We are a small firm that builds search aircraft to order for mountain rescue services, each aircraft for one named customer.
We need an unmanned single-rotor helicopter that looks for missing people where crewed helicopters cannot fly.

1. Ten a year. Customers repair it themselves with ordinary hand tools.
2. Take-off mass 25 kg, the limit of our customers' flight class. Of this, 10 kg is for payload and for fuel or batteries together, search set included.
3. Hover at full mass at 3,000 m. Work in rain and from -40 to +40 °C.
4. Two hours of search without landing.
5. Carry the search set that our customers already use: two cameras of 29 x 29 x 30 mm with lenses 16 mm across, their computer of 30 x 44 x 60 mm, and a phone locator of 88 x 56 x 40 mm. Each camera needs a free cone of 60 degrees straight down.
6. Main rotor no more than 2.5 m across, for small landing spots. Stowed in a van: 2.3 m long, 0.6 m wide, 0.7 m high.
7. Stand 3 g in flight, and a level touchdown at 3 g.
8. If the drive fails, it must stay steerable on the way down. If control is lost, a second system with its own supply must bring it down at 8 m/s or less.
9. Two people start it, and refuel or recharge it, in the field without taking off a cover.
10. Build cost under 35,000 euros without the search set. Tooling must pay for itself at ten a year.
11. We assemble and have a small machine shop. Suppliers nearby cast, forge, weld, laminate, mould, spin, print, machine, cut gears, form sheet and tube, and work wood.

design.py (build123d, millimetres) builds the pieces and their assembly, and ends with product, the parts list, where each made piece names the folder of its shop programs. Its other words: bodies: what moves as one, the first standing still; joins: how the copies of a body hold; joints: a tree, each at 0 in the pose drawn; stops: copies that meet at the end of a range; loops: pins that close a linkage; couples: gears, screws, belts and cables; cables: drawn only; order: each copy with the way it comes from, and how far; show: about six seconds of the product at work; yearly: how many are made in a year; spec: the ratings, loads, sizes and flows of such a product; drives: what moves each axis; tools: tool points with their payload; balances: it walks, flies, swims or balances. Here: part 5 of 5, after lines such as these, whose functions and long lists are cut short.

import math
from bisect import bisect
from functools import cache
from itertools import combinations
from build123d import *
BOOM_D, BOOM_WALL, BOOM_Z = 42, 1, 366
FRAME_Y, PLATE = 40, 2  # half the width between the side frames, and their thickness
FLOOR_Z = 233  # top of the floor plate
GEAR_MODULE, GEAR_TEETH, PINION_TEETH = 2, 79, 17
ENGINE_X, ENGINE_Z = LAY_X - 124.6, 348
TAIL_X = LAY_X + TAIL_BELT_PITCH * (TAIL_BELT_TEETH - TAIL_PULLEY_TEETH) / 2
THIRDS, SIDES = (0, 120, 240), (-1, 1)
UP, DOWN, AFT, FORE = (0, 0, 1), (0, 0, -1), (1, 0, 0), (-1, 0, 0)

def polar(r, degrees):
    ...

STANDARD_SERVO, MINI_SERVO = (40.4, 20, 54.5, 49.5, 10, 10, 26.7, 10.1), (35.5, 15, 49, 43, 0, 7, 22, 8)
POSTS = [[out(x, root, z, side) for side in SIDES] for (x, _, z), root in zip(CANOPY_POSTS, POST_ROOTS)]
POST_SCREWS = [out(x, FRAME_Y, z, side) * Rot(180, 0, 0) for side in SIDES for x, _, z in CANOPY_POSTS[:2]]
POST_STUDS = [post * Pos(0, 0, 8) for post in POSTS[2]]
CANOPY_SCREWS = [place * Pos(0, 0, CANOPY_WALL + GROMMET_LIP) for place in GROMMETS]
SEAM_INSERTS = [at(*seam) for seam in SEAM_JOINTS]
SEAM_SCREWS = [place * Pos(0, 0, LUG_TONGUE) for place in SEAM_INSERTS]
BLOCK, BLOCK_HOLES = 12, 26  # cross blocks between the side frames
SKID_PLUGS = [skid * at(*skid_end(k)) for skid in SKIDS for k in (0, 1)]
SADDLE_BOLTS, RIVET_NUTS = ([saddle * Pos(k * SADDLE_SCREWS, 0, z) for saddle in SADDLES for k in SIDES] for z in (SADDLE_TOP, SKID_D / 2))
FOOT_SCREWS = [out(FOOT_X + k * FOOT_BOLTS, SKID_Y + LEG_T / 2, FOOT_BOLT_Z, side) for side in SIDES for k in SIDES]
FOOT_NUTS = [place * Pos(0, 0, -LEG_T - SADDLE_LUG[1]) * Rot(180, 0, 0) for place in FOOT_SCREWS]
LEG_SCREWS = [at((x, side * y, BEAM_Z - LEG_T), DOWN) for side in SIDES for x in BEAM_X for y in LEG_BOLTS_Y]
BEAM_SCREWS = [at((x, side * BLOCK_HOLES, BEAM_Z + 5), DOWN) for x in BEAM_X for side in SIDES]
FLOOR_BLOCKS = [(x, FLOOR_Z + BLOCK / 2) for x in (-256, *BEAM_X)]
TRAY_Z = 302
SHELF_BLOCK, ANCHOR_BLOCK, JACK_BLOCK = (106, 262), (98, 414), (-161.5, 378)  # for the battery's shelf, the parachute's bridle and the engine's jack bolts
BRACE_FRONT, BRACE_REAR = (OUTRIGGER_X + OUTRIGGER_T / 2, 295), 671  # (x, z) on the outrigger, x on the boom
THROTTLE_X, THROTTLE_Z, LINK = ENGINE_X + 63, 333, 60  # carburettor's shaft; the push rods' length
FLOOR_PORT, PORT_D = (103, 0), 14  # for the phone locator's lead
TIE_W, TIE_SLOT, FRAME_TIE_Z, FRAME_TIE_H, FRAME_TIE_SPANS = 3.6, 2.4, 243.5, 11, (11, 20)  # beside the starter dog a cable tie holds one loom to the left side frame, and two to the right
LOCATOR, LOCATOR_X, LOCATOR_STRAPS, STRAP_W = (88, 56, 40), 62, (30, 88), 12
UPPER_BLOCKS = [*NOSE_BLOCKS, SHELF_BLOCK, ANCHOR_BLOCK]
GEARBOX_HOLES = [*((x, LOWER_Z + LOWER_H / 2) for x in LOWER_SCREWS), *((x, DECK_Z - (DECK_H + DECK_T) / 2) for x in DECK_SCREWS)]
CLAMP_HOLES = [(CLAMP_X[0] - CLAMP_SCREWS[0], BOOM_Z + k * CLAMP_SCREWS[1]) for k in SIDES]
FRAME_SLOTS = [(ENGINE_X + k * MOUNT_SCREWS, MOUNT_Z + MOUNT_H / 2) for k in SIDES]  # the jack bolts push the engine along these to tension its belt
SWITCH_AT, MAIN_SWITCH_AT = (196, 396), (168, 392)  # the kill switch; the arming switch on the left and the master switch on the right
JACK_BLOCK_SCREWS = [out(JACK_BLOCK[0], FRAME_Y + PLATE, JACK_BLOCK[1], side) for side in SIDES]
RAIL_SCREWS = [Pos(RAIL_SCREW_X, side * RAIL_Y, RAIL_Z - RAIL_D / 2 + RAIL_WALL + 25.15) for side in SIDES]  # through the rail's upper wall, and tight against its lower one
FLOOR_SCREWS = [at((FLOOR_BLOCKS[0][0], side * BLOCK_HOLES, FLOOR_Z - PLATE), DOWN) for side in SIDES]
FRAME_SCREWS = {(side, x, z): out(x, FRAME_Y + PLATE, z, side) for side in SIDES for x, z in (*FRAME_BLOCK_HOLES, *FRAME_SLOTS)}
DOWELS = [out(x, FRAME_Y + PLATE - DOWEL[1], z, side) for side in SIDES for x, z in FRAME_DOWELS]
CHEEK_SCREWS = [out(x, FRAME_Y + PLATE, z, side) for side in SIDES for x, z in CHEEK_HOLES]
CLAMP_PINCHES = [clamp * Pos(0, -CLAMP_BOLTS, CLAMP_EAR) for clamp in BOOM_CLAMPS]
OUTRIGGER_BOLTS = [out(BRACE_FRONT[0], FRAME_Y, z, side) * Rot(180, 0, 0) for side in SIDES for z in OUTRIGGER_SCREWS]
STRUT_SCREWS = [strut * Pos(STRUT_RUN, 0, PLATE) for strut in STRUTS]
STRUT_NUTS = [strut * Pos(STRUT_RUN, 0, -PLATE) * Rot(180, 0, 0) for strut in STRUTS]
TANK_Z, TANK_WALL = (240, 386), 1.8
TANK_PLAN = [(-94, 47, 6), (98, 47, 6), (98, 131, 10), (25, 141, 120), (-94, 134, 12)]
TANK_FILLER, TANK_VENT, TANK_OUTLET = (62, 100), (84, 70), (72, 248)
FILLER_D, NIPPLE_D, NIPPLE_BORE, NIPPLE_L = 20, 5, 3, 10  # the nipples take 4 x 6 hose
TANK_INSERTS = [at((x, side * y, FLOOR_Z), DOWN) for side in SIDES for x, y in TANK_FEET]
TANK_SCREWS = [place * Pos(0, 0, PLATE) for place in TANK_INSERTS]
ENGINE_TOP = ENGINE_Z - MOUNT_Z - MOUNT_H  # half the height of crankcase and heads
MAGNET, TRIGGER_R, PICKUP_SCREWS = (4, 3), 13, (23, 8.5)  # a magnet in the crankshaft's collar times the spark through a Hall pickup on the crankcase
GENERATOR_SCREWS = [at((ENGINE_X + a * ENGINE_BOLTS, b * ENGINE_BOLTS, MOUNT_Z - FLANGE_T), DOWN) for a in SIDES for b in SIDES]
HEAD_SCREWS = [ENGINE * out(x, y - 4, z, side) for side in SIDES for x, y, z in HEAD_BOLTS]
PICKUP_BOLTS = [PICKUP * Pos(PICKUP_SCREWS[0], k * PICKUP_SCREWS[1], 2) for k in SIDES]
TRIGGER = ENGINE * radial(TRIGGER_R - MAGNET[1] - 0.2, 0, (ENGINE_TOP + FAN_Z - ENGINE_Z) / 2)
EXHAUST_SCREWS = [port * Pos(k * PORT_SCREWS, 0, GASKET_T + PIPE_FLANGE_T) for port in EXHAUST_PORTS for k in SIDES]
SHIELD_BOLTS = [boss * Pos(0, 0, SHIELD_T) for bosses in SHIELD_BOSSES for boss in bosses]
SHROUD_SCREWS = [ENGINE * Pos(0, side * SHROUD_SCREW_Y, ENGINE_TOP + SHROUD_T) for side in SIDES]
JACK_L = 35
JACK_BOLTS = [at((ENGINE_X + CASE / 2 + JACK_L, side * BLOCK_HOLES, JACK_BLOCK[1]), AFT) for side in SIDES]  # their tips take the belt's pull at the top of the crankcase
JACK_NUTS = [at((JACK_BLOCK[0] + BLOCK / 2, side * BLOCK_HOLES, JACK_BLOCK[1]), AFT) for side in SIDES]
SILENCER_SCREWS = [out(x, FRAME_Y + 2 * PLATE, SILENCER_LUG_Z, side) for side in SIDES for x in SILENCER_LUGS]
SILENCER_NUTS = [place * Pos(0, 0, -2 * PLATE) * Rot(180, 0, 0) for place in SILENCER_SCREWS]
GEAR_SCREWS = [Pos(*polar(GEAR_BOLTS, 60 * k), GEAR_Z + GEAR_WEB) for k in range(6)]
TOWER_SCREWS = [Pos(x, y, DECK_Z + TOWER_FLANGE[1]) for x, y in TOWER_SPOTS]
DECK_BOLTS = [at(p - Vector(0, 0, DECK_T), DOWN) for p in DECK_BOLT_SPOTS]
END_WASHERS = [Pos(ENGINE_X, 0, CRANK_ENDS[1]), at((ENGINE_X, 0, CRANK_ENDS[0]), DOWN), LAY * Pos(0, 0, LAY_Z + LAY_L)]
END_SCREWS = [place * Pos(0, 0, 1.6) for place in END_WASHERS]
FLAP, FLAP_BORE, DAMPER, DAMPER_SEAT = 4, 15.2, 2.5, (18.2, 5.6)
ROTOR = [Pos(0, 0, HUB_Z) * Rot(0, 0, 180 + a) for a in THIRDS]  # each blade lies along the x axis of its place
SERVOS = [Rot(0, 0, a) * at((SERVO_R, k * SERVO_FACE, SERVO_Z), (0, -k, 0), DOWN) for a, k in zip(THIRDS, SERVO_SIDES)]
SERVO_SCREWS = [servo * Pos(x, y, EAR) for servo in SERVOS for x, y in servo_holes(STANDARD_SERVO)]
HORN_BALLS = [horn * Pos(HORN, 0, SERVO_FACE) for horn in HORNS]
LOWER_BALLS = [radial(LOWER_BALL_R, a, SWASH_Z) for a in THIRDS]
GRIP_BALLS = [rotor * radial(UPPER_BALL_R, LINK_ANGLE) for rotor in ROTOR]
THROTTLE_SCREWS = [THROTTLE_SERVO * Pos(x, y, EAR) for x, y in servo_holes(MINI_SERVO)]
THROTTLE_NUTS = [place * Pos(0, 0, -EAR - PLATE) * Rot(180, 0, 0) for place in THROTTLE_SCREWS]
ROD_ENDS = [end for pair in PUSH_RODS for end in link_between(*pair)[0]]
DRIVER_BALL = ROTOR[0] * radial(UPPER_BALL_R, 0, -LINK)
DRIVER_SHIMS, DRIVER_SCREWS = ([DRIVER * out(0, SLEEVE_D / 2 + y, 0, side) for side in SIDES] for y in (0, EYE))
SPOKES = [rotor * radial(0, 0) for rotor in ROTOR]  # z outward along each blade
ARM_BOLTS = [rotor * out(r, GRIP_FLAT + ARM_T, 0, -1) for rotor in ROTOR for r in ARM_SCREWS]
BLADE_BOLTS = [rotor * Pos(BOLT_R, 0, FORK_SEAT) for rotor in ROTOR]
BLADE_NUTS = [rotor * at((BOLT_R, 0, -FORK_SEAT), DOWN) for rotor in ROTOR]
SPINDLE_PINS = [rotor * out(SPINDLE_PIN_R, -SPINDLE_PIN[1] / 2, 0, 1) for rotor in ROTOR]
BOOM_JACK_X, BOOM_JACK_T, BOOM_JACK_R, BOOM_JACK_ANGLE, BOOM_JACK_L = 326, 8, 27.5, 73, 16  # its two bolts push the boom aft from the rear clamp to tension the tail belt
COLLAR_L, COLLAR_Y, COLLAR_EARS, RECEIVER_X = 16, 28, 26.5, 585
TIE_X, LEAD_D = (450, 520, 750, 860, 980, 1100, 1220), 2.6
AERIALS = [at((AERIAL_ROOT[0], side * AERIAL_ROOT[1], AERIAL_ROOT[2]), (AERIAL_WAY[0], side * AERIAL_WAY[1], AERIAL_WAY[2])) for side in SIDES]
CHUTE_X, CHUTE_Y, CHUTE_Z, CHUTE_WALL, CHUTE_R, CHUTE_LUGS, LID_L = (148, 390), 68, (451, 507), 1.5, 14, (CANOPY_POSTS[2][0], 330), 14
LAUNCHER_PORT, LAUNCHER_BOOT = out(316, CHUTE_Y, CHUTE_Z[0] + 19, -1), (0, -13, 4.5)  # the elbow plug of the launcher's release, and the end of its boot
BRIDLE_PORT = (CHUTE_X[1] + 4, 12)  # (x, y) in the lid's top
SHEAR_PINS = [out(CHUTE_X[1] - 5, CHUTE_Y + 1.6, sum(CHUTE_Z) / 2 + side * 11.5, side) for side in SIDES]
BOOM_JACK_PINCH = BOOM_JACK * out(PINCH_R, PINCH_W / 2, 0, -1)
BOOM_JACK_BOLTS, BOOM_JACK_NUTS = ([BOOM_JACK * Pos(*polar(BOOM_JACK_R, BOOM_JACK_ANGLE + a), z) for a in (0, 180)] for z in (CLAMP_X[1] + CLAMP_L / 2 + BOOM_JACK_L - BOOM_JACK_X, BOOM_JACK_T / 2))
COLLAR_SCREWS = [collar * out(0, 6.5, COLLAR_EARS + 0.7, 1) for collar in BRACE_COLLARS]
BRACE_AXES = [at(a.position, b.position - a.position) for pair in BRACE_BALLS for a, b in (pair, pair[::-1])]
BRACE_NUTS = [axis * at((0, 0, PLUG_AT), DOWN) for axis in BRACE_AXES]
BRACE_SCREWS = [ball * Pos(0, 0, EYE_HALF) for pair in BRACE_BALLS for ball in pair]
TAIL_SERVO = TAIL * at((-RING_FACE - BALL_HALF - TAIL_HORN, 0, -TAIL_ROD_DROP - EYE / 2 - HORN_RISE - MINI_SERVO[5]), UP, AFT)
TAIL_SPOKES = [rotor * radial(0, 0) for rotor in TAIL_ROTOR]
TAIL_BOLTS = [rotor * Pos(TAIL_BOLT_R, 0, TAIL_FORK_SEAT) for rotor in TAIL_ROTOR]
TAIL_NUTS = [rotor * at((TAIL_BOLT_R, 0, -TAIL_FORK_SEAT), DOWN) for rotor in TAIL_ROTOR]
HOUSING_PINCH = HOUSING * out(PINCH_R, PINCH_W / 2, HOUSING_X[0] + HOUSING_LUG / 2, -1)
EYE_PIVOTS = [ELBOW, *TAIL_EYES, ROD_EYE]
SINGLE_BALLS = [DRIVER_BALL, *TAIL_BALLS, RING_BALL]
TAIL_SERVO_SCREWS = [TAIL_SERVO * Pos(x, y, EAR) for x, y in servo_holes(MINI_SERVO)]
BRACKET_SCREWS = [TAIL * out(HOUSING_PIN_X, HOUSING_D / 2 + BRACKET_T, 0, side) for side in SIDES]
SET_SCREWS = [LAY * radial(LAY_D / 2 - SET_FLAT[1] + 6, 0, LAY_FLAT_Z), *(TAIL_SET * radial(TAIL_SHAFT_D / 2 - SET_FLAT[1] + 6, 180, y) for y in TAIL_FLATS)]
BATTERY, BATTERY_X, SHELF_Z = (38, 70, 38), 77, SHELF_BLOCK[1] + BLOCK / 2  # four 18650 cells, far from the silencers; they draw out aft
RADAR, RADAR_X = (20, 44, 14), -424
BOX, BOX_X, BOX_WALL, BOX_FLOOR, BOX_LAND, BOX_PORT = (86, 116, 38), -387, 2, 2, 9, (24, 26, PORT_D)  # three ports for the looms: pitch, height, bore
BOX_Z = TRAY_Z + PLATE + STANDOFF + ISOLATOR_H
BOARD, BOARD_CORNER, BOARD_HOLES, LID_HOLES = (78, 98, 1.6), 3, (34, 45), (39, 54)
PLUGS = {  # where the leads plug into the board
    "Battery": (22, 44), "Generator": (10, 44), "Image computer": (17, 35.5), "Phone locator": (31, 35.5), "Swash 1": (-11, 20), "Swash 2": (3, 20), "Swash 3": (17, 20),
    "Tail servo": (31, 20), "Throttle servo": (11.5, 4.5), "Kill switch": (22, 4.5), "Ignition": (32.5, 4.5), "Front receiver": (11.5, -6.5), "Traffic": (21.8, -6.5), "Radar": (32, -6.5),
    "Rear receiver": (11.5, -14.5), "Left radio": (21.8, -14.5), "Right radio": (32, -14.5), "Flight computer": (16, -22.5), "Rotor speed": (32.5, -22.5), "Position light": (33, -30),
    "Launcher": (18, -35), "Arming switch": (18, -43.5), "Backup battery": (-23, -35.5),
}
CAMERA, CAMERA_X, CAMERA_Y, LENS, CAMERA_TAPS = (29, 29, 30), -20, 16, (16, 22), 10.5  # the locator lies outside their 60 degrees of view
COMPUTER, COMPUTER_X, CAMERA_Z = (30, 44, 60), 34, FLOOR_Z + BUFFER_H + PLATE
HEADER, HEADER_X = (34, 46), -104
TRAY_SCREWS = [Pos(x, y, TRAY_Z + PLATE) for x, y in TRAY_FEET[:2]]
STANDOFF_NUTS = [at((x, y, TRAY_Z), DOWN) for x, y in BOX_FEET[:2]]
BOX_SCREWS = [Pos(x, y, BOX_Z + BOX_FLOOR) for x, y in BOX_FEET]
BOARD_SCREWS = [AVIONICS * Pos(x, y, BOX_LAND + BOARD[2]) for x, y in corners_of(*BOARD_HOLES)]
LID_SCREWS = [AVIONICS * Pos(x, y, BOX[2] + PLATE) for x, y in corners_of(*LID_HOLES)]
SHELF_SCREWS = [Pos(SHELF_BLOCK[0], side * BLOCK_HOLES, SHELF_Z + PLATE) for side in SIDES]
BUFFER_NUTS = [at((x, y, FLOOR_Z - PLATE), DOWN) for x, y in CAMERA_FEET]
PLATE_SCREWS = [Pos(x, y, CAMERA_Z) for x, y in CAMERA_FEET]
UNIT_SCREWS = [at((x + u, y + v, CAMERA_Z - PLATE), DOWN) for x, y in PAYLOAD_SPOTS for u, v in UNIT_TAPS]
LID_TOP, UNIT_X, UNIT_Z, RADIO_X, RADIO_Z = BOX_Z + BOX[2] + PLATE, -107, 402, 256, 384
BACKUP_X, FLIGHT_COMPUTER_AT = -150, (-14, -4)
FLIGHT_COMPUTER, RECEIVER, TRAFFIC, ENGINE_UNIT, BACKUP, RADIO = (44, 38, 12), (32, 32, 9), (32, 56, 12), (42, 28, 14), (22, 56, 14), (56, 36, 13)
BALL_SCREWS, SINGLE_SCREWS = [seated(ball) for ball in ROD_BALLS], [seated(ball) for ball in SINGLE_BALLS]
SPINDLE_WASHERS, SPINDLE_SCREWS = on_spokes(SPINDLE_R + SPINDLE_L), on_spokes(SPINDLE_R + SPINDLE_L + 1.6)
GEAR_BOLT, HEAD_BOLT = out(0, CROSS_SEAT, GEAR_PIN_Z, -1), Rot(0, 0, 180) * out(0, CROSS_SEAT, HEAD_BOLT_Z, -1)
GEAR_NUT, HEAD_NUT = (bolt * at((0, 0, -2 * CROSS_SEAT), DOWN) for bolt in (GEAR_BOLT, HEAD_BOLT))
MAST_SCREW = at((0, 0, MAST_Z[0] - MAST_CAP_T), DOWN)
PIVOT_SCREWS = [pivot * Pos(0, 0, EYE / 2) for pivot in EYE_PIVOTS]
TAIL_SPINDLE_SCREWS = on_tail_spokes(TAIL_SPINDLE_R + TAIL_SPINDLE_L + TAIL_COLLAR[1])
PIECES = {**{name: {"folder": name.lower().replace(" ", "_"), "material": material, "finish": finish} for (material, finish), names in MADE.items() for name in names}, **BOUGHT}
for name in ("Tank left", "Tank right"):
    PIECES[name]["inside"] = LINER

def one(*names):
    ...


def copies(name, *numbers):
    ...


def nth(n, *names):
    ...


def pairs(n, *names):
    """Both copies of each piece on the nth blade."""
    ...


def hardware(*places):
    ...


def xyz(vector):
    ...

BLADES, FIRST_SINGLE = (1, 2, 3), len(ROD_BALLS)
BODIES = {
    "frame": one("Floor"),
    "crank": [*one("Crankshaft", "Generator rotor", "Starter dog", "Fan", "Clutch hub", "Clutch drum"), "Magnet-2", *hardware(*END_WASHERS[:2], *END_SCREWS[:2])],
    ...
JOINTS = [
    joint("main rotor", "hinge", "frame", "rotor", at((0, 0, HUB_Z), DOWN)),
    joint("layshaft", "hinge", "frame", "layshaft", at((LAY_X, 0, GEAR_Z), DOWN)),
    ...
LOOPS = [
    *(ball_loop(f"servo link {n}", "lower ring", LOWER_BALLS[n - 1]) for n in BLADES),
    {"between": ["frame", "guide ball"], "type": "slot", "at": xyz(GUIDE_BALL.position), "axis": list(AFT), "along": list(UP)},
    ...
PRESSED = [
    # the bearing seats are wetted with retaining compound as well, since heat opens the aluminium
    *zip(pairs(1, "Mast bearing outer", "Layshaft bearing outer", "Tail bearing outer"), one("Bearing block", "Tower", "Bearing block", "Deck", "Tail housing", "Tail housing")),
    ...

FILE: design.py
GLUED = [
    # with retaining compound, since the controls push and pull on them from -40 to +40 C
    *(one(a, b) for a, b in (("Swash bearing inner", "Lower ring"), ("Swash bearing outer", "Upper ring"), ("Slider bearing inner", "Pitch slider"), ("Slider bearing outer", "Slider ring"))),
    one("Lift bearing race", "Bearing block"),  # by its back, once it has centred itself on the mast's washer
    # with epoxy
    *((copy, f"Main blade-{n}") for n in BLADES for copy in (*pairs(n, "Root plate"), *nth(n, "Nose weight"))),
    *((copy, f"Tail blade-{n}") for n in BLADES for copy in pairs(n, "Root bush")),
    *zip(pairs(1, "Fuel coupling"), one("Tank left", "Tank right")),  # with the liner's epoxy, which fills the seat and joins the liner all round
    *((copy, "Parachute lid-1") for copy in pairs(1, "Shear pin")),
    *zip(one("Spine tongue", "Keel tongue", "Spine boss", "Keel boss"), one(*2 * ["Canopy left"], *2 * ["Canopy right"])),
    *((f"Brace plug-{k + 1}", f"Brace-{k // 2 + 1}") for k in range(4)),
    *((copy, "Cradle-1") for copy in pairs(1, "Aerial")),
    *(one(a, b) for a, b in (("Cradle", "Rail"), ("Parachute housing", "Rail"), ("Receiver collar", "Boom"), ("Speed sensor", "Deck"), ("Position light", "Tail bracket"))),
    # with foam tape, which is cut to change the unit
    *zip(pairs(1, "Radio"), pairs(1, "Boom cheek")),
    *zip(one("Ignition", "Generator controller"), pairs(1, "Side frame")),
    *zip(pairs(1, "Satellite receiver"), one("Box lid", "Receiver collar")),
    *(one(a, b) for a, b in (("Flight computer", "Box lid"), ("Traffic receiver", "Box lid"), ("Radar altimeter", "Nose tray"), ("Backup battery", "Floor"), ("Header tank", "Floor"))),
]
JOINS = [
    *([a, b, "press"] for a, b in PRESSED),
    *([a, b, "glue"] for a, b in GLUED),
    *([f"Rivet nut-{k + 1}", f"Skid-{k // 2 + 1}", "crimp"] for k in range(len(RIVET_NUTS))),
    *([copy, "Boom-1", "clamp"] for copy in (*copies("Boom clamp", 1, 2, 3, 4), *pairs(1, "Brace collar"), *one("Boom jack", "Tail housing"))),
    *([copy, held, "tie"] for copy in pairs(1, "Locator strap") for held in one("Floor", "Phone locator")),
    *(["Battery strap-1", held, "tie"] for held in one("Battery shelf", "Battery")),
    *([f"Cable tie-{k + 1}", "Boom-1", "tie"] for k in range(len(TIE_X))),
    *([*nth(n, "Loom tie", "Box grommet"), "tie"] for n in (1, 2, 3)),
    *([copy, wall, "tie"] for copy, wall in zip(one("Frame tie left", "Frame tie right"), pairs(1, "Side frame"))),
    [*one("Parachute lid", "Parachute housing"), "snap"],
]


# ---------------------------------------------------------------- order of assembly
LEFT, RIGHT = (0, -1, 0), (0, 1, 0)


def put(names, way=None, travel=60, then=None, **words):
    """One step; a place stands for the way that it faces, and a second move may follow the first on the way out."""
    step = {"put": [names] if isinstance(names, str) else names, **words}
    if way is None:
        return [step]
    way = way.z_axis.direction if isinstance(way, Location) else Vector(way).normalized()
    return [{**step, "path": [xyz(way * travel), list(then)]} if then else {**step, "from": xyz(way), "travel": travel}]


def fit(*places, travel=45, **words):
    """Screws, nuts and washers, each along its own axis."""
    ways = dict.fromkeys(tuple(xyz(place.z_axis.direction)) for place in places)
    return [step for way in ways for step in put(hardware(*(place for place in places if tuple(xyz(place.z_axis.direction)) == way)), way, travel, **words)]


def build(name, *steps, way=UP, travel=250, then=None):
    """Builds a group aside, and then puts it in."""
    return [{"group": name, "steps": [step for row in steps for step in row]}, *put(f"@{name}", way, travel, then)]


def threaded(*names):
    return [{"put": list(names), "in_place": "threaded"}]


def rings(stem, n):
    return nth(n, f"{stem} inner", f"{stem} outer")


def back(place):
    return -place.z_axis.direction


def rod_steps(n, way, then=None):
    first, second = ROD_ENDS[2 * n - 2:2 * n]
    return [*build(f"push rod {n}", put(f"Push rod-{n}"), put(f"Jam nut M3-{2 * n - 1}", -first.x_axis.direction, 20), put(f"Jam nut M3-{2 * n}", -second.x_axis.direction, 20),
                   put(nth(2 * n - 1, "Ball link", "Link ball"), -first.x_axis.direction, 20), put(nth(2 * n, "Ball link", "Link ball"), -second.x_axis.direction, 20), way=way, travel=12, then=then),
            *fit(*BALL_SCREWS[2 * n - 2:2 * n], travel=20)]


def wall_steps(n):
    outward, inward = (LEFT, RIGHT)[n - 1], (RIGHT, LEFT)[n - 1]
    servo_steps = [*put(one("Throttle servo", "Throttle horn"), inward), *fit(*THROTTLE_SCREWS), *fit(*THROTTLE_NUTS)] if n == 2 else []
    return build(f"wall {n}", put(f"Side frame-{n}"), put(nth(n, "Outrigger", "Upper post", "Lower post"), outward), fit(*OUTRIGGER_BOLTS[3 * n - 3:3 * n], *POST_SCREWS[2 * n - 2:2 * n]),
                 put(("Ignition-1", "Generator controller-1")[n - 1], outward), servo_steps, way=outward)


def spindle_steps(n):
    spoke = SPOKES[n - 1]
    return [*put(f"Damper-{2 * n - 1}", spoke), *put(f"Damper-{2 * n}", spoke), *put(f"Spindle-{n}", spoke), *put(f"Spindle pin-{n}", SPINDLE_PINS[n - 1], 30)]


def grip_steps(n):
    spoke = SPOKES[n - 1]
    return [*put(f"Spindle shim-{n}", spoke),
            *build(f"grip {n}", put(f"Grip-{n}"), put(rings("Grip bearing", n), back(spoke)), put(f"Pitch arm-{n}", ARM_BOLTS[2 * n - 1]), fit(*ARM_BOLTS[2 * n - 2:2 * n]), way=spoke, travel=60),
            *put(nth(n, "Grip thrust race", "Grip thrust washer"), spoke, 100), *put(f"Thrust shim-{n}", spoke, 100), *put(rings("Fork bearing", n), spoke, 100),
            *fit(SPINDLE_WASHERS[n - 1], travel=100), *fit(SPINDLE_SCREWS[n - 1], travel=100)]


def tail_grip_steps(n):
    """The outer bearing is pressed on its spindle first; a stepped sleeve, on collar and outer ring at once, then presses both into the grip."""
    spoke = TAIL_SPOKES[n - 1]
    return [*build(f"tail grip {n}", put(f"Tail grip-{n}"), put(rings("Tail grip bearing", 2 * n - 1), back(spoke)), put(nth(n, "Tail thrust race", "Tail thrust washer"), spoke),
                   put(f"Tail shim-{2 * n}", spoke), build(f"tail spindle {n}", put(f"Tail spindle-{n}"), put(rings("Tail grip bearing", 2 * n), back(spoke)), way=spoke, travel=60),
                   put(f"Tail shim-{2 * n - 1}", back(spoke)), way=spoke, travel=40),
            *fit(TAIL_SPINDLE_SCREWS[n - 1], travel=60)]


def tail_link_steps(k):
    return [*put([f"Radius link-{k + 1}", f"Link ball-{FIRST_SINGLE + k + 1}"], SINGLE_BALLS[k].z_axis.direction + EYE_PIVOTS[k].z_axis.direction, 10), *fit(SINGLE_SCREWS[k], PIVOT_SCREWS[k], travel=20)]


def each(steps_of, numbers=BLADES):
    return [step for n in numbers for step in steps_of(n)]


def wall_screws(spots, *sides):
    return fit(*(FRAME_SCREWS[side, x, z] for side in sides for x, z in spots))


def silencer_steps(n):
    outward, name = (LEFT, RIGHT)[n - 1], ("Silencer left-1", "Silencer right-1")[n - 1]
    return [*put(f"Exhaust gasket-{n}", outward), *build(f"silencer {n}", put(name), put(f"Heat shield-{n}", FORE, 70), fit(*SHIELD_BOLTS[2 * n - 2:2 * n]), way=outward, travel=150), *fit(*EXHAUST_SCREWS[2 * n - 2:2 * n])]


def blade_steps(n):
    lead_way = -ROTOR[n - 1].y_axis.direction
    return [*build(f"blade {n}", put(f"Main blade-{n}"), put(f"Nose weight-{n}", lead_way), put(f"Root plate-{2 * n - 1}", UP), put(f"Root plate-{2 * n}", DOWN), way=SPOKES[n - 1], travel=60),
            *build(f"tail blade {n}", put(f"Tail blade-{n}"), put(f"Root bush-{2 * n - 1}", LEFT), put(f"Root bush-{2 * n}", RIGHT), way=TAIL_SPOKES[n - 1], travel=60)]


TRANSMISSION = [
    put("Bearing block-1"), put(rings("Mast bearing", 1), UP), put(rings("Layshaft bearing", 1), UP),
    build("layshaft", put("Layshaft-1"), put("Pinion-1", UP, 100), put("Pinion pin-1", LEFT), put("Front pulley-1", DOWN), fit(SET_SCREWS[0])),
    put("Tail pulley-1", UP), threaded("Tail belt-1"),  # the loop drops over the layshaft's free end before gear hub, deck and mast close it in; the tail pulley waits in its far end
    build("main gear", put("Gear hub-1"), put("Main gear-1", UP), fit(*GEAR_SCREWS), put("Magnet-1", UP)),
    build("deck", put("Deck-1"), put(rings("Layshaft bearing", 2), DOWN), build("tower", put("Tower-1"), put(rings("Mast bearing", 2), DOWN)), fit(*TOWER_SCREWS), put(one("Speed sensor", "Swash guide"), UP),
          each(lambda n: build(f"servo {n}", put(f"Servo mount-{n}"), put(nth(n, "Swash servo", "Swash horn"), SERVOS[n - 1]), fit(*SERVO_SCREWS[4 * n - 4:4 * n]))), fit(*DECK_BOLTS)),
    put("Mast-1", UP, 300), fit(GEAR_BOLT), fit(GEAR_NUT), put(one("Lift bearing race", "Lift bearing washer"), DOWN), put("Mast cap-1", DOWN), fit(MAST_SCREW), put("Layshaft spacer-1", UP),
    build("driven pulley", put("Driven pulley-1"), put("Freewheel-1", UP)), fit(END_WASHERS[2]), fit(END_SCREWS[2]), fit(*DOWELS),
]
POWER_PLANT = [
    put(one("Engine", "Crankshaft", "Throttle")), fit(*HEAD_SCREWS), put("Engine mount-1", DOWN), put(one("Generator stator", "Generator rotor"), DOWN), fit(*GENERATOR_SCREWS), put("Starter dog-1", DOWN),
    put("Magnet-2", TRIGGER), put("Crank pickup-1", UP, 110), fit(*PICKUP_BOLTS), put("Fan-1", UP, 100), put("Shroud-1", UP, 100), fit(*SHROUD_SCREWS),
    put(one("Clutch hub", "Clutch drum"), UP, 80), fit(*END_WASHERS[:2]), fit(*END_SCREWS[:2]),
]
TAIL_UNIT = [
    build("tail housing", put("Tail housing-1"), put(rings("Tail bearing", 1), RIGHT, 7, (0, 0, 50)), put(rings("Tail bearing", 2), LEFT, 7, (0, 0, 50)), way=AFT, travel=110), fit(HOUSING_PINCH),
    put(one("Tail spacer", "Pulley shim"), UP), put("Tail shaft-1", RIGHT, 140), fit(SET_SCREWS[1], travel=80),
    build("pitch slider", put("Slider ring-1"), put(rings("Slider bearing", 1), LEFT), put("Pitch slider-1", RIGHT), way=RIGHT, travel=80),
    build("tail head", put("Tail hub-1"), each(tail_grip_steps), way=RIGHT, travel=40), fit(SET_SCREWS[2]), each(tail_link_steps),
]
ORDER = [step for row in (
    put("Floor-1"), put(copies("Cross block", 1, 2, 3), UP), fit(*FLOOR_SCREWS), put(pairs(1, "Leg beam"), DOWN), fit(*BEAM_SCREWS),
    put([*one("Header tank", "Backup battery"), *copies("Buffer", 1, 2, 3, 4)], UP), fit(*BUFFER_NUTS), put("Floor grommet-1", UP),
    build("cameras", put("Camera plate-1"), put(one("Thermal camera", "Daylight camera", "Image computer"), UP), fit(*UNIT_SCREWS)), fit(*PLATE_SCREWS),
    wall_steps(2), wall_screws(FLOOR_BLOCKS, 1), each(lambda k: [*put(f"Cross block-{len(FLOOR_BLOCKS) + k + 1}", LEFT), *wall_screws([UPPER_BLOCKS[k]], 1)], range(len(UPPER_BLOCKS))),
    build("transmission", *TRANSMISSION, way=LEFT), wall_screws(GEARBOX_HOLES, 1), wall_steps(1), wall_screws([*FLOOR_BLOCKS, *UPPER_BLOCKS, *GEARBOX_HOLES], -1),
    build("power plant", *POWER_PLANT), rod_steps(7, LEFT, (0, 0, 220)),
    put("Cross block-8", UP, 250), fit(*JACK_BLOCK_SCREWS), each(lambda n: build(f"jack bolt {n}", put(hardware(JACK_BOLTS[n - 1])), put(hardware(JACK_NUTS[n - 1]), FORE, JACK_L), way=AFT, travel=JACK_L), (1, 2)),
    threaded("Main belt-1"),  # it is looped round the clutch's pulley and slid down over the driven one, which has no flange, while the jack bolts are slack
    wall_screws(FRAME_SLOTS, *SIDES), put(pairs(1, "Plug cap"), DOWN),
    put("Battery shelf-1", AFT), fit(*SHELF_SCREWS), put("Battery-1", UP, 6, (80, 0, 0)), threaded("Battery strap-1"),
    build("boom", put("Boom-1"), put(copies("Boom clamp", 1, 3), UP), put(copies("Boom clamp", 2, 4), DOWN), fit(*CLAMP_PINCHES),
          build("left cheek", put("Boom cheek-1"), put(one("Kill switch", "Arming switch"), RIGHT), put(one("Switch nut", "Panel nut", "Radio"), LEFT), way=LEFT),
          build("right cheek", put("Boom cheek-2"), put("Master switch-1", LEFT), put(nth(2, "Panel nut", "Radio"), RIGHT), way=RIGHT), fit(*CHEEK_SCREWS),
          put("Boom jack-1", AFT, 1040), fit(BOOM_JACK_PINCH, travel=16, then=(0, 0, 60)),
          each(lambda n: build(f"boom jack bolt {n}", put(hardware(BOOM_JACK_BOLTS[n - 1])), put(hardware(BOOM_JACK_NUTS[n - 1]), FORE, BOOM_JACK_L), way=AFT, travel=BOOM_JACK_L), (1, 2)), way=AFT, travel=1310),
    wall_screws(CLAMP_HOLES, *SIDES),  # the belt and its pulley have been drawn through the boom with a hook
    build("rail", put("Rail-1"), put("Cradle-1", FORE, 340), build("parachute", put("Parachute housing-1"), fit(*POSTS[2]), put("Parachute-1", AFT, 260), put("Parachute lid-1", AFT), fit(*SHEAR_PINS), put("Launcher plug-1", LEFT), way=FORE, travel=340),
          put("Aerial-1", AERIALS[0]), put("Aerial-2", AERIALS[1]), way=AFT, travel=1310),
    fit(*RAIL_SCREWS), fit(*POST_STUDS), put("Rear post-1", LEFT), put("Rear post-2", RIGHT), put("Receiver collar-1", AFT, 840), put("Satellite receiver-2", UP),
    put("Brace collar-1", LEFT), put("Brace collar-2", RIGHT), fit(*COLLAR_SCREWS), put("Strut-1", LEFT), put("Strut-2", RIGHT), fit(*STRUT_SCREWS), fit(*STRUT_NUTS, travel=10),
    each(lambda n: build(f"brace {n}", put(f"Brace-{n}"), each(lambda k: [*put(f"Brace plug-{k}", back(BRACE_AXES[k - 1])), *fit(BRACE_NUTS[k - 1]), *put(nth(k, "Brace eye", "Brace ball"), back(BRACE_AXES[k - 1]))], (2 * n - 1, 2 * n)),
                         way=(LEFT, RIGHT)[n - 1], travel=60), (1, 2)), fit(*BRACE_SCREWS),
    *TAIL_UNIT,
    build("tail servo", put("Tail bracket-1"), put(one("Tail servo", "Tail horn"), UP),
          fit(*TAIL_SERVO_SCREWS, aside={"Tail horn-1": [0, 12, 0]}),  # the horn is turned aside, not shifted
          put("Position light-1", AFT, 10, (0, 0, -40)),
          put(["Tail rod-1", f"Link ball-{FIRST_SINGLE + 5}"], UP), fit(PIVOT_SCREWS[4]), way=DOWN), fit(*BRACKET_SCREWS),
    fit(SINGLE_SCREWS[4], travel=20), threaded(*copies("Cable tie", *range(1, len(TIE_X) + 1))),
    build("swashplate", put("Lower ring-1"), put(one("Swash ball", "Swash race"), DOWN), build("upper ring", put("Upper ring-1"), put(rings("Swash bearing", 1), DOWN)),
          put(["Radius link-1", f"Link ball-{FIRST_SINGLE + 1}"], DRIVER_BALL), fit(SINGLE_SCREWS[0])), put("Guide ball-1", UP), put("Guide pin-1", FORE, 35),
    each(lambda n: rod_steps(n, HORN_BALLS[n - 1].z_axis.direction + LOWER_BALLS[n - 1].z_axis.direction)),
    build("head", put("Hub-1"), each(spindle_steps), each(grip_steps), put("Driver arm-1", DOWN), put(hardware(*DRIVER_SHIMS), DOWN), fit(*DRIVER_SCREWS)), fit(HEAD_BOLT), fit(HEAD_NUT), fit(PIVOT_SCREWS[0]),
    each(lambda n: rod_steps(n + 3, GRIP_BALLS[n - 1])),
    each(lambda n: build(f"tank {n}", put(("Tank left-1", "Tank right-1")[n - 1]), fit(*TANK_INSERTS[4 * n - 4:4 * n]), put(f"Tank plug-{n}", UP), put(f"Fuel coupling-{n}", AFT), way=(LEFT, RIGHT)[n - 1]), (1, 2)), fit(*TANK_SCREWS),
    each(silencer_steps, (1, 2)), fit(*SILENCER_SCREWS), fit(*SILENCER_NUTS, travel=22, then=(0, 0, 150)),
    put("Nose tray-1", UP), fit(*TRAY_SCREWS), put(copies("Standoff", 1, 2, 3, 4), UP), fit(*STANDOFF_NUTS), put("Radar altimeter-1", UP), put(copies("Isolator", 1, 2, 3, 4), UP),
    put("Avionics box-1", UP), fit(*BOX_SCREWS), put("Power board-1", UP), fit(*BOARD_SCREWS), put(copies("Box grommet", 1, 2, 3), AFT, 12, (0, 0, 60)), threaded(*copies("Loom tie", 1, 2, 3), *one("Frame tie left", "Frame tie right")),
    build("lid", put("Box lid-1"), put("Flight computer-1", DOWN), put(one("Satellite receiver", "Traffic receiver"), UP)), fit(*LID_SCREWS),
    put("Phone locator-1", DOWN), threaded(*pairs(1, "Locator strap")), put(one("Leg left", "Leg right"), DOWN), fit(*LEG_SCREWS),
    each(lambda n: build(f"skid {n}", put(f"Skid-{n}"), fit(*RIVET_NUTS[2 * n - 2:2 * n]), put(f"Saddle-{n}", UP), fit(*SADDLE_BOLTS[2 * n - 2:2 * n]),
                         put(f"Skid plug-{2 * n - 1}", SKID_PLUGS[2 * n - 2]), put(f"Skid plug-{2 * n}", SKID_PLUGS[2 * n - 1]), way=DOWN), (1, 2)),
    fit(*FOOT_SCREWS), fit(*FOOT_NUTS),
    build("left half", put("Canopy left-1"), put(one("Spine tongue", "Keel tongue"), RIGHT), put(copies("Canopy grommet", 1, 2, 3), LEFT), way=LEFT),
    build("right half", put("Canopy right-1"), put(one("Spine boss", "Keel boss"), LEFT), fit(*SEAM_INSERTS), put(copies("Canopy grommet", 4, 5, 6), RIGHT), way=RIGHT), fit(*CANOPY_SCREWS, *SEAM_SCREWS),
    each(blade_steps),
    fit(*BLADE_BOLTS, *TAIL_BOLTS), fit(*BLADE_NUTS, *TAIL_NUTS, travel=15),
) for step in row]


# ---------------------------------------------------------------- leads and hoses
V_FEEDS, V_ARMS = [(324, -60, 219), (265, 60, 193)], [[(23, -30, 0), (30, 10, -24)], [(-22, 0, -33), (40, 0, -5)]]


def lead(d, *points, finish="black rubber"):
    spots = [Vector(point) for point in points]
    steps = [(b - a).normalized() for a, b in zip(spots, spots[1:])]
    ways = [steps[0], *((a + b).normalized() for a, b in zip(steps, steps[1:])), steps[-1]]
    return {"d": d, "finish": finish, "through": [["frame", [round(v, 1) for v in spot], [round(v, 3) for v in way]] for spot, way in zip(spots, ways)]}


def from_plug(name):
    """Up from a plug on the power board, and over the others toward the ports."""
    x, y = BOX_X + PLUGS[name][0], PLUGS[name][1]
    return [(x, y, BOX_Z + BOX_LAND + BOARD[2] + 2), (x, y, BOX_Z + 23), *([(BOX_X + 14, y, BOX_Z + 30)] if x < BOX_X else [])]


def strand(plug, trunk, k):
    """The kth of seven leads in a loom, from its plug on: six lie round the last."""
    across, up = polar(LEAD_D + 0.2, 60 * k) if k < 6 else (0, 0)
    points = [Vector(point) for point in trunk]
    ways = [(b - a).normalized() for a, b in zip([points[0], *points], [*points[1:], points[-1]])]
    return [*from_plug(plug), *(point + Vector(0, across, 0) + way.cross(Vector(0, 1, 0)).normalized() * up for point, way in zip(points, ways))]


def port(k):
    return [(BOX_X + BOX[0] / 2 + x, k * BOX_PORT[0], BOX_Z + BOX_PORT[1]) for x in (-7, 10)]


def under_boom(y, end):
    """Along the boom's underside, and round the clamps and collars on it."""
    low = lambda x, drop: (x, y, BOOM_Z - math.sqrt((BOOM_D / 2 + LEAD_D / 2 + 0.1) ** 2 - y * y) - drop)
    spots = [low(280, 5), low(320, 5), low(380, 5), low(RECEIVER_X, 3.5), low(BRACE_REAR - 12, 10.5), low(BRACE_REAR + 12, 10.5), *(low(x + k, 0) for x in TIE_X for k in (-8, 8))]
    return [spot for spot in sorted(spots) if spot[0] < end]


def through_tie(y):
    return [(ENGINE_X + x, y, FRAME_TIE_Z) for x in (-14, -7, 7, 14)]


def mirror_of(points, side):
    return [(x, side * y, z) for x, y, z in points]


def servo_entry(n):
    return [(SERVOS[n] * Pos(4, 0, -STANDARD_SERVO[6] - k)).position for k in (10, 0)]


AFT_LOOM = [*port(-1), (-305, -18, 372), (-280, -16, 335), (-274, -20, 285), (-262, -30, 260), *through_tie(-35.3), (-180, -32, 251), (-155, -27, 264), (-110, -30, 294), (-40, -31, 296), (20, -31, 304), (56, -29, 317), (100, -22, 320), (140, -12, 331)]
DRIVE_LOOM = [*port(0), (-305, 2, 372), (-280, 6, 335), (-274, 12, 285), (-262, 21, 260), *through_tie(26.3), (-180, 4, 250), (-158, -11, 259), (-137, -13, 280)]
RISER = [*DRIVE_LOOM, (-133, -10, 320), (-133, -12, 410)]
NOSE_LOOM = [*port(1), (-326, 24, 385)]
POWER_LOOM = [*NOSE_LOOM, (-302, 24, 368), (-284, 24, 335), (-278, 28, 285), (-262, 33, 260), *through_tie(34.9), (-178, 14, 252), (-155, -3, 261), (-132, -4, 284)]
UNIT_FRONT, UNIT_LOW, UNIT_Y = UNIT_X - ENGINE_UNIT[0] / 2, UNIT_Z - ENGINE_UNIT[1] / 2, FRAME_Y + PLATE + ENGINE_UNIT[2] / 2
TO_UNIT = [(-127, 3, 312), (-128, 4, 350), (-138, 28, 363), (-141, 46, 370), (-139, UNIT_Y, 384), (UNIT_FRONT, UNIT_Y, UNIT_LOW + 4)]
TO_PLUG = [(-162, 80, 300), (-190, 112, 290), (ENGINE_X + 13, 128.5, 288)]
SWITCH_TAGS_Y = FRAME_Y + PLATE - 25

TO_SWITCH = [(138, 31, 330), (146, 30, 345), (146, 29, 378), (148, 13, 395), (MAIN_SWITCH_AT[0] - 10, SWITCH_TAGS_Y, MAIN_SWITCH_AT[1])]
TAIL_AT = lambda x, y, z: (TAIL_X + x, y, BOOM_Z + z)
CABLES = [
    lead(LEAD_D, *strand("Swash 1", RISER, 2), (-128, -22, 436), (-110, -33, 441), (-40, -36, 441), (20, -37, 443), (70, -30, 446), (92, 10, 452), (88, 56, 455), (72, 66, 455), *servo_entry(0)),
    lead(LEAD_D, *strand("Swash 2", RISER, 0), (-128, 4, 436), (-112, 28, 441), (-70, 36, 441), (-20, 37, 441), (20, 50, 443), (36, 76, 452), *servo_entry(1)),
    lead(LEAD_D, *strand("Swash 3", RISER, 3), (-131, -26, 436), (-112, -37, 441), (-40, -40, 441), (5, -44, 441), (30, -56, 445), (36, -78, 453), *servo_entry(2)),
    lead(LEAD_D, *strand("Rotor speed", RISER, 6), (-129, -19, 438), (-110, -30, 443), (-40, -32, 441), (20, -33, 441), (56, -26, 441), (68, -16, 441), (68, -5.5, 441)),
    lead(LEAD_D, *strand("Throttle servo", DRIVE_LOOM[:-3], 1), (-197, 29, 254), (-193, 44, 258), (-186, 68, 262), (-168, 78, 268), (THROTTLE_X, 72, 274), (THROTTLE_X, FRAME_Y + MINI_SERVO[6], 274)),
    lead(LEAD_D, *strand("Image computer", DRIVE_LOOM, 4), (-110, -8, 304), (-60, -12, 300), (-10, -10, 298), (COMPUTER_X - COMPUTER[0] / 2, -10, 298)),
    lead(LEAD_D, *strand("Phone locator", DRIVE_LOOM, 5), (-110, 8, 302), (-60, 29, 296), (20, 29, 292), (46, 28, 268), (66, 20, 256), (92, 6, 247), (*FLOOR_PORT, 236), (106, 0, 227), (115, 0, 218), (116, 0, 204), (LOCATOR_X + LOCATOR[0] / 2, 0, 198)),
    lead(LEAD_D, *strand("Tail servo", AFT_LOOM, 4), *under_boom(-2.8, 1260), TAIL_AT(-112, -10, -46), TAIL_AT(-102, -5, -62), TAIL_AT(-84, -5, -64), (TAIL_SERVO * Pos(MINI_SERVO[7] - MINI_SERVO[0], -5, -18)).position),
    lead(LEAD_D, *strand("Position light", AFT_LOOM, 5), *under_boom(0, 1260), TAIL_AT(-110, 12, -48), TAIL_AT(-88, 12, -50), TAIL_AT(-78, 8, -56), TAIL_AT(-78, -8, -56), TAIL_AT(-84, -12, -50)),
    lead(LEAD_D, *strand("Rear receiver", AFT_LOOM, 0), *under_boom(2.8, 540), (545, 20, 354), (552, 20, 382), (560, 6, 394), (RECEIVER_X - RECEIVER[0] / 2, 0, 394)),
    lead(LEAD_D, *strand("Kill switch", AFT_LOOM, 3), (170, -28, 345), (190, -30, 374), (192, -19, 392), (196, -24, 396)),
    lead(LEAD_D, *strand("Launcher", AFT_LOOM, 2), (180, -16, 332), (250, -20, 328), (284, -38, 326), (295, -56, 336), (298, -62, 360), (298, -64, 396), (310, -69, 416), (316, -71, 444), (LAUNCHER_PORT * Pos(LAUNCHER_BOOT)).position, finish="grey rubber"),
    *(lead(LEAD_D, *strand(plug, AFT_LOOM, k), *mirror_of([(170, 20, 338), (195, 34, 362), (212, 48, 376), (RADIO_X - RADIO[0] / 2, 48, 378)], side), finish="grey rubber") for plug, k, side in (("Left radio", 6, -1), ("Right radio", 1, 1))),
    lead(LEAD_D + 1.4, *strand("Battery", POWER_LOOM, 5), (-110, 20, 306), (-60, 31, 304), (20, 31, 307), (56, 30, 318), (100, 30, 322), *TO_SWITCH, finish="red rubber"),  # through the master switch
    lead(LEAD_D + 1.4, (MAIN_SWITCH_AT[0] + 10, SWITCH_TAGS_Y, MAIN_SWITCH_AT[1]), (187, 13, 395), (190, 28, 380), (186, 30, 345), (150, 26, 324), (114, 22, 304), (BATTERY_X + BATTERY[0] / 2, 22, 300), finish="red rubber"),
    lead(LEAD_D, *strand("Arming switch", POWER_LOOM, 0), (-112, -4, 306), (-60, -26, 305), (20, -26, 311), (56, -24, 323), (100, -28, 327), *mirror_of(TO_SWITCH, -1)),
    lead(LEAD_D + 1.4, *strand("Generator", POWER_LOOM, 1), (-128, -3, 298), *TO_UNIT, finish="red rubber"),
    lead(LEAD_D, *strand("Ignition", POWER_LOOM, 3), *mirror_of(TO_UNIT, -1)),
    lead(LEAD_D, *strand("Backup battery", POWER_LOOM[:-3], 6), (-176, 20, 240), (BACKUP_X - BACKUP[0] / 2, 16, 240)),
    lead(LEAD_D, *strand("Traffic", NOSE_LOOM, 0), (-320, 26, 400), (-332, 22, 406), (BOX_X + 20 + TRAFFIC[0] / 2, 20, 405)),
    lead(LEAD_D, *strand("Front receiver", NOSE_LOOM, 2), (-316, 18, 402), (-332, 10, 417), (-384, 2, 419), (-398, 0, LID_TOP + RECEIVER[2])),
    lead(LEAD_D, *strand("Radar", NOSE_LOOM, 4), (-322, 12, 366), (-340, 2, 350), (-400, 0, 348), (-420, 0, 336), (RADAR_X, 0, TRAY_Z + PLATE + RADAR[2])),
    lead(4, *from_plug("Flight computer"), (-369, -12, 390), (BOX_X + FLIGHT_COMPUTER_AT[0] + FLIGHT_COMPUTER[0] / 2, FLIGHT_COMPUTER_AT[1], 391), finish="grey rubber"),
    lead(4.5, (UNIT_X - 13, UNIT_Y, UNIT_LOW), (-124, 52, 372), (-150, 54, 345), (-170, 54, 302), (-188, 49, 281), (-200, 34, 274), (ENGINE_X + 17, 26, 272), finish="yellow rubber"),  # generator, three phases
    *(lead(LEAD_D, (CAMERA_X, side * CAMERA_Y, CAMERA_Z + CAMERA[2]), (CAMERA_X + 4, side * CAMERA_Y, 288), (9, side * CAMERA_Y, 291), (COMPUTER_X - COMPUTER[0] / 2, side * CAMERA_Y, 291)) for side in SIDES),  # cameras
    lead(4, (UNIT_X - 15, -UNIT_Y, UNIT_LOW), (-128, -56, 366), *mirror_of(TO_PLUG, -1)),  # spark plugs
    lead(4, (UNIT_X - 7, -UNIT_Y, UNIT_LOW), (-118, -52, 368), (-126, -50, 330), (-122, -42, 318), (-116, -20, 316), (-116, 20, 316), (-126, 48, 312), *TO_PLUG),
    lead(2, (ENGINE_X + PICKUP_SCREWS[0] + 5, 0, ENGINE_Z + ENGINE_TOP + 3), (-183, 0, 394.5), (-176, -2, 391), (-166, -6, 389), (-150, -14, 389), (-139, -28, 384), (-134, -38, 377), (-134, -47, 378), (-133, -53, 390),
         (UNIT_FRONT, -UNIT_Y - 4, UNIT_LOW + 9)),  # crank pickup
    *(lead(LEAD_D, *mirror_of([(RADIO_X + RADIO[0] / 2, 48, 392), (322, 48, 398), (352, 38, 402), (367, 37, 396)], side)) for side in SIDES),  # rod aerials
    lead(2, (RADIO_X - 14, -48, RADIO_Z - RADIO[1] / 2), (262, -52, 310), (298, -58, 252), V_FEEDS[0]),  # the two V aerials hang by their feeders
    lead(2, (RADIO_X - 14, 48, RADIO_Z - RADIO[1] / 2), (262, 52, 310), (276, 58, 230), V_FEEDS[1]),
    *(lead(3, feed, Vector(feed) + Vector(arm), finish="yellow rubber") for feed, arms in zip(V_FEEDS, V_ARMS) for arm in arms),
    *(lead(6, *mirror_of([(TANK_PLAN[0][0] - NIPPLE_L, *TANK_OUTLET), (-120, 70, 250), (-124, 52, 258), (-110, 34, 259), (HEADER_X, HEADER[0] / 2 + 7, FLOOR_Z + 26)], side), finish="yellow rubber") for side in SIDES),  # fuel; the locking wire round each hose's barb is left off
    *(lead(6, *mirror_of([(*TANK_VENT, TANK_Z[1] + NIPPLE_L), (88, 71, 404), (102, 74, 406), (115, 72, 394), (117, 66, 340), (116, 62, 250), (122, 60, 222)], side)) for side in SIDES),  # tank vents, led overboard
    lead(6, (HEADER_X, 0, FLOOR_Z + HEADER[1] + 7), (-112, 2, 298), (-132, 6, 298), (-152, 3, 298), (THROTTLE_X, 0, THROTTLE_Z - 22), finish="yellow rubber"),
    lead(4, (ANCHOR_BLOCK[0] + BLOCK / 2, 12, ANCHOR_BLOCK[1]), (112, 12, 446), (132, 12, 498), (156, 12, CHUTE_Z[1] + 3), (CHUTE_X[1] - 20, 12, CHUTE_Z[1] + 4), (CHUTE_X[1] - 4, 12, CHUTE_Z[1] + 7),
         (*BRIDLE_PORT, CHUTE_Z[1]), (*BRIDLE_PORT, CHUTE_Z[1] - 10), (CHUTE_X[1], 12, CHUTE_Z[1] - 16), finish="black fabric"),  # aramid bridle; its spliced eye round the cross block is left off
]

# Rails: 14.8 V from the battery, through its fuse and the master switch, and with 14 A from the generator's controller, through its fuse; the power board takes 7 A of it in flight.
#   14.8 V: the three swash servos and the tail servo, 3 A each at stall, each behind a 5 A fuse of its own; the image computer with both cameras, and the phone locator, each behind 3 A.
#   Two converters, which limit their own current, behind a 5 A fuse. 7.4 V, 5 A: ignition, and the throttle servo behind 3 A. 5 V, 3 A: flight computer, receivers, radar, speed sensor, radios, position light.
#   7.4 V from the backup battery, which the board keeps charged and the flight computer measures: the trigger, which opens the ignition and then fires the parachute's launcher.
# The arming switch has one pole in the backup battery's lead and one in the launcher's; it is the last on and the first off. The kill switch lies in the ignition's supply.
# The engine is started on the ground, with a geared starter on its dog; the crank pickup times the ignition, which reports the engine's speed to the flight computer.
# Each unit has its own lead to the board's keyed plug of its name; a servo's carries supply and pulse, that of a computer, receiver, radar or radio supply and CAN bus.
product = {
    "name": "Search-and-rescue helicopter",
    "yearly": 10,
    "pieces": PIECES,
    "bodies": BODIES,
    "joins": JOINS,
    "joints": JOINTS,
    "stops": [{"joint": f"flap {n}", "at": k * FLAP, "between": [f"Spindle-{n}", "Hub-1"]} for n in BLADES for k in SIDES],
    "loops": LOOPS,
    "couples": [  # the centrifugal clutch is taken as engaged and the freewheel as locked
        {"follows": "layshaft", "drive": "main rotor", "ratio": -GEAR_TEETH / PINION_TEETH, "between": one("Pinion", "Main gear")},
        {"follows": "engine", "drive": "layshaft", "between": one("Clutch drum", "Driven pulley"), "belt": "Main belt-1"},
        {"follows": "tail rotor", "drive": "layshaft", "ratio": -1, "between": one("Tail pulley", "Front pulley"), "belt": "Tail belt-1"},
    ],
    "drives": [
        {"joint": "main rotor", "by": one("Engine", "Crankshaft"), "rated": 28, "peak": 32, "speed": 7800},  # as the governor allows; the engine has more, which thin air at 3,000 m takes away
        *({"joint": f"servo {n}", "by": nth(n, "Swash servo", "Swash horn"), "rated": 1.6, "peak": 3.2, "speed": 600} for n in BLADES),
        {"joint": "tail servo", "by": one("Tail servo", "Tail horn"), "rated": 0.8, "peak": 1.6, "speed": 1000},
        {"joint": "throttle servo", "by": one("Throttle servo", "Throttle horn"), "rated": 0.4, "peak": 0.8, "speed": 400},
    ],
    "tools": [{"on": "Floor-1", "at": [0, 0, FLOOR_Z - PLATE], "payload_kg": 10}],
    "balances": True,
    "cables": CABLES,
    "order": ORDER,
    "show": [
        {"move": {"servo 1": 20, "servo 2": -20, "servo 3": 20, "tail servo": 17, "throttle servo": -35}, "seconds": 0.8},
        {"move": {"servo 1": -8, "servo 2": 8, "servo 3": -8, "tail servo": -11, "throttle servo": 10}, "seconds": 0.7},
        {"move": {"main rotor": 240, "servo 1": 12, "servo 2": -12, "servo 3": 12, "tail servo": 7, "throttle servo": 35}, "seconds": 1.5, "steady": True},
        {"move": {"main rotor": 720, "servo 1": 30, "servo 2": -6, "servo 3": 6, "tail servo": 14}, "seconds": 2, "steady": True},
        {"move": {"main rotor": 1080, "servo 1": 0, "servo 2": 0, "servo 3": 0, "tail servo": 0, "throttle servo": 0}, "seconds": 1.5, "steady": True},
    ],
    "spec": {
        "grams": 15700,  # an estimate: 25 kg at take-off, less 10 kg of fuel and payload, plus the cameras and the locator that are drawn
        "size": [None, None, 616],
        "volts": 14.8,
        "hot": {"Silencer left-1": 230, "Silencer right-1": 230},  # their skin, between gas at 450 C and the rotor's downwash
        "loads": [{"on": "Main blade-1", "newtons": 6100, "way": list(FORE)}, {"on": "Hub-1", "newtons": 800, "way": list(UP)}],  # a blade's pull at 1,300 rpm; the lift at 3 g
    },
}
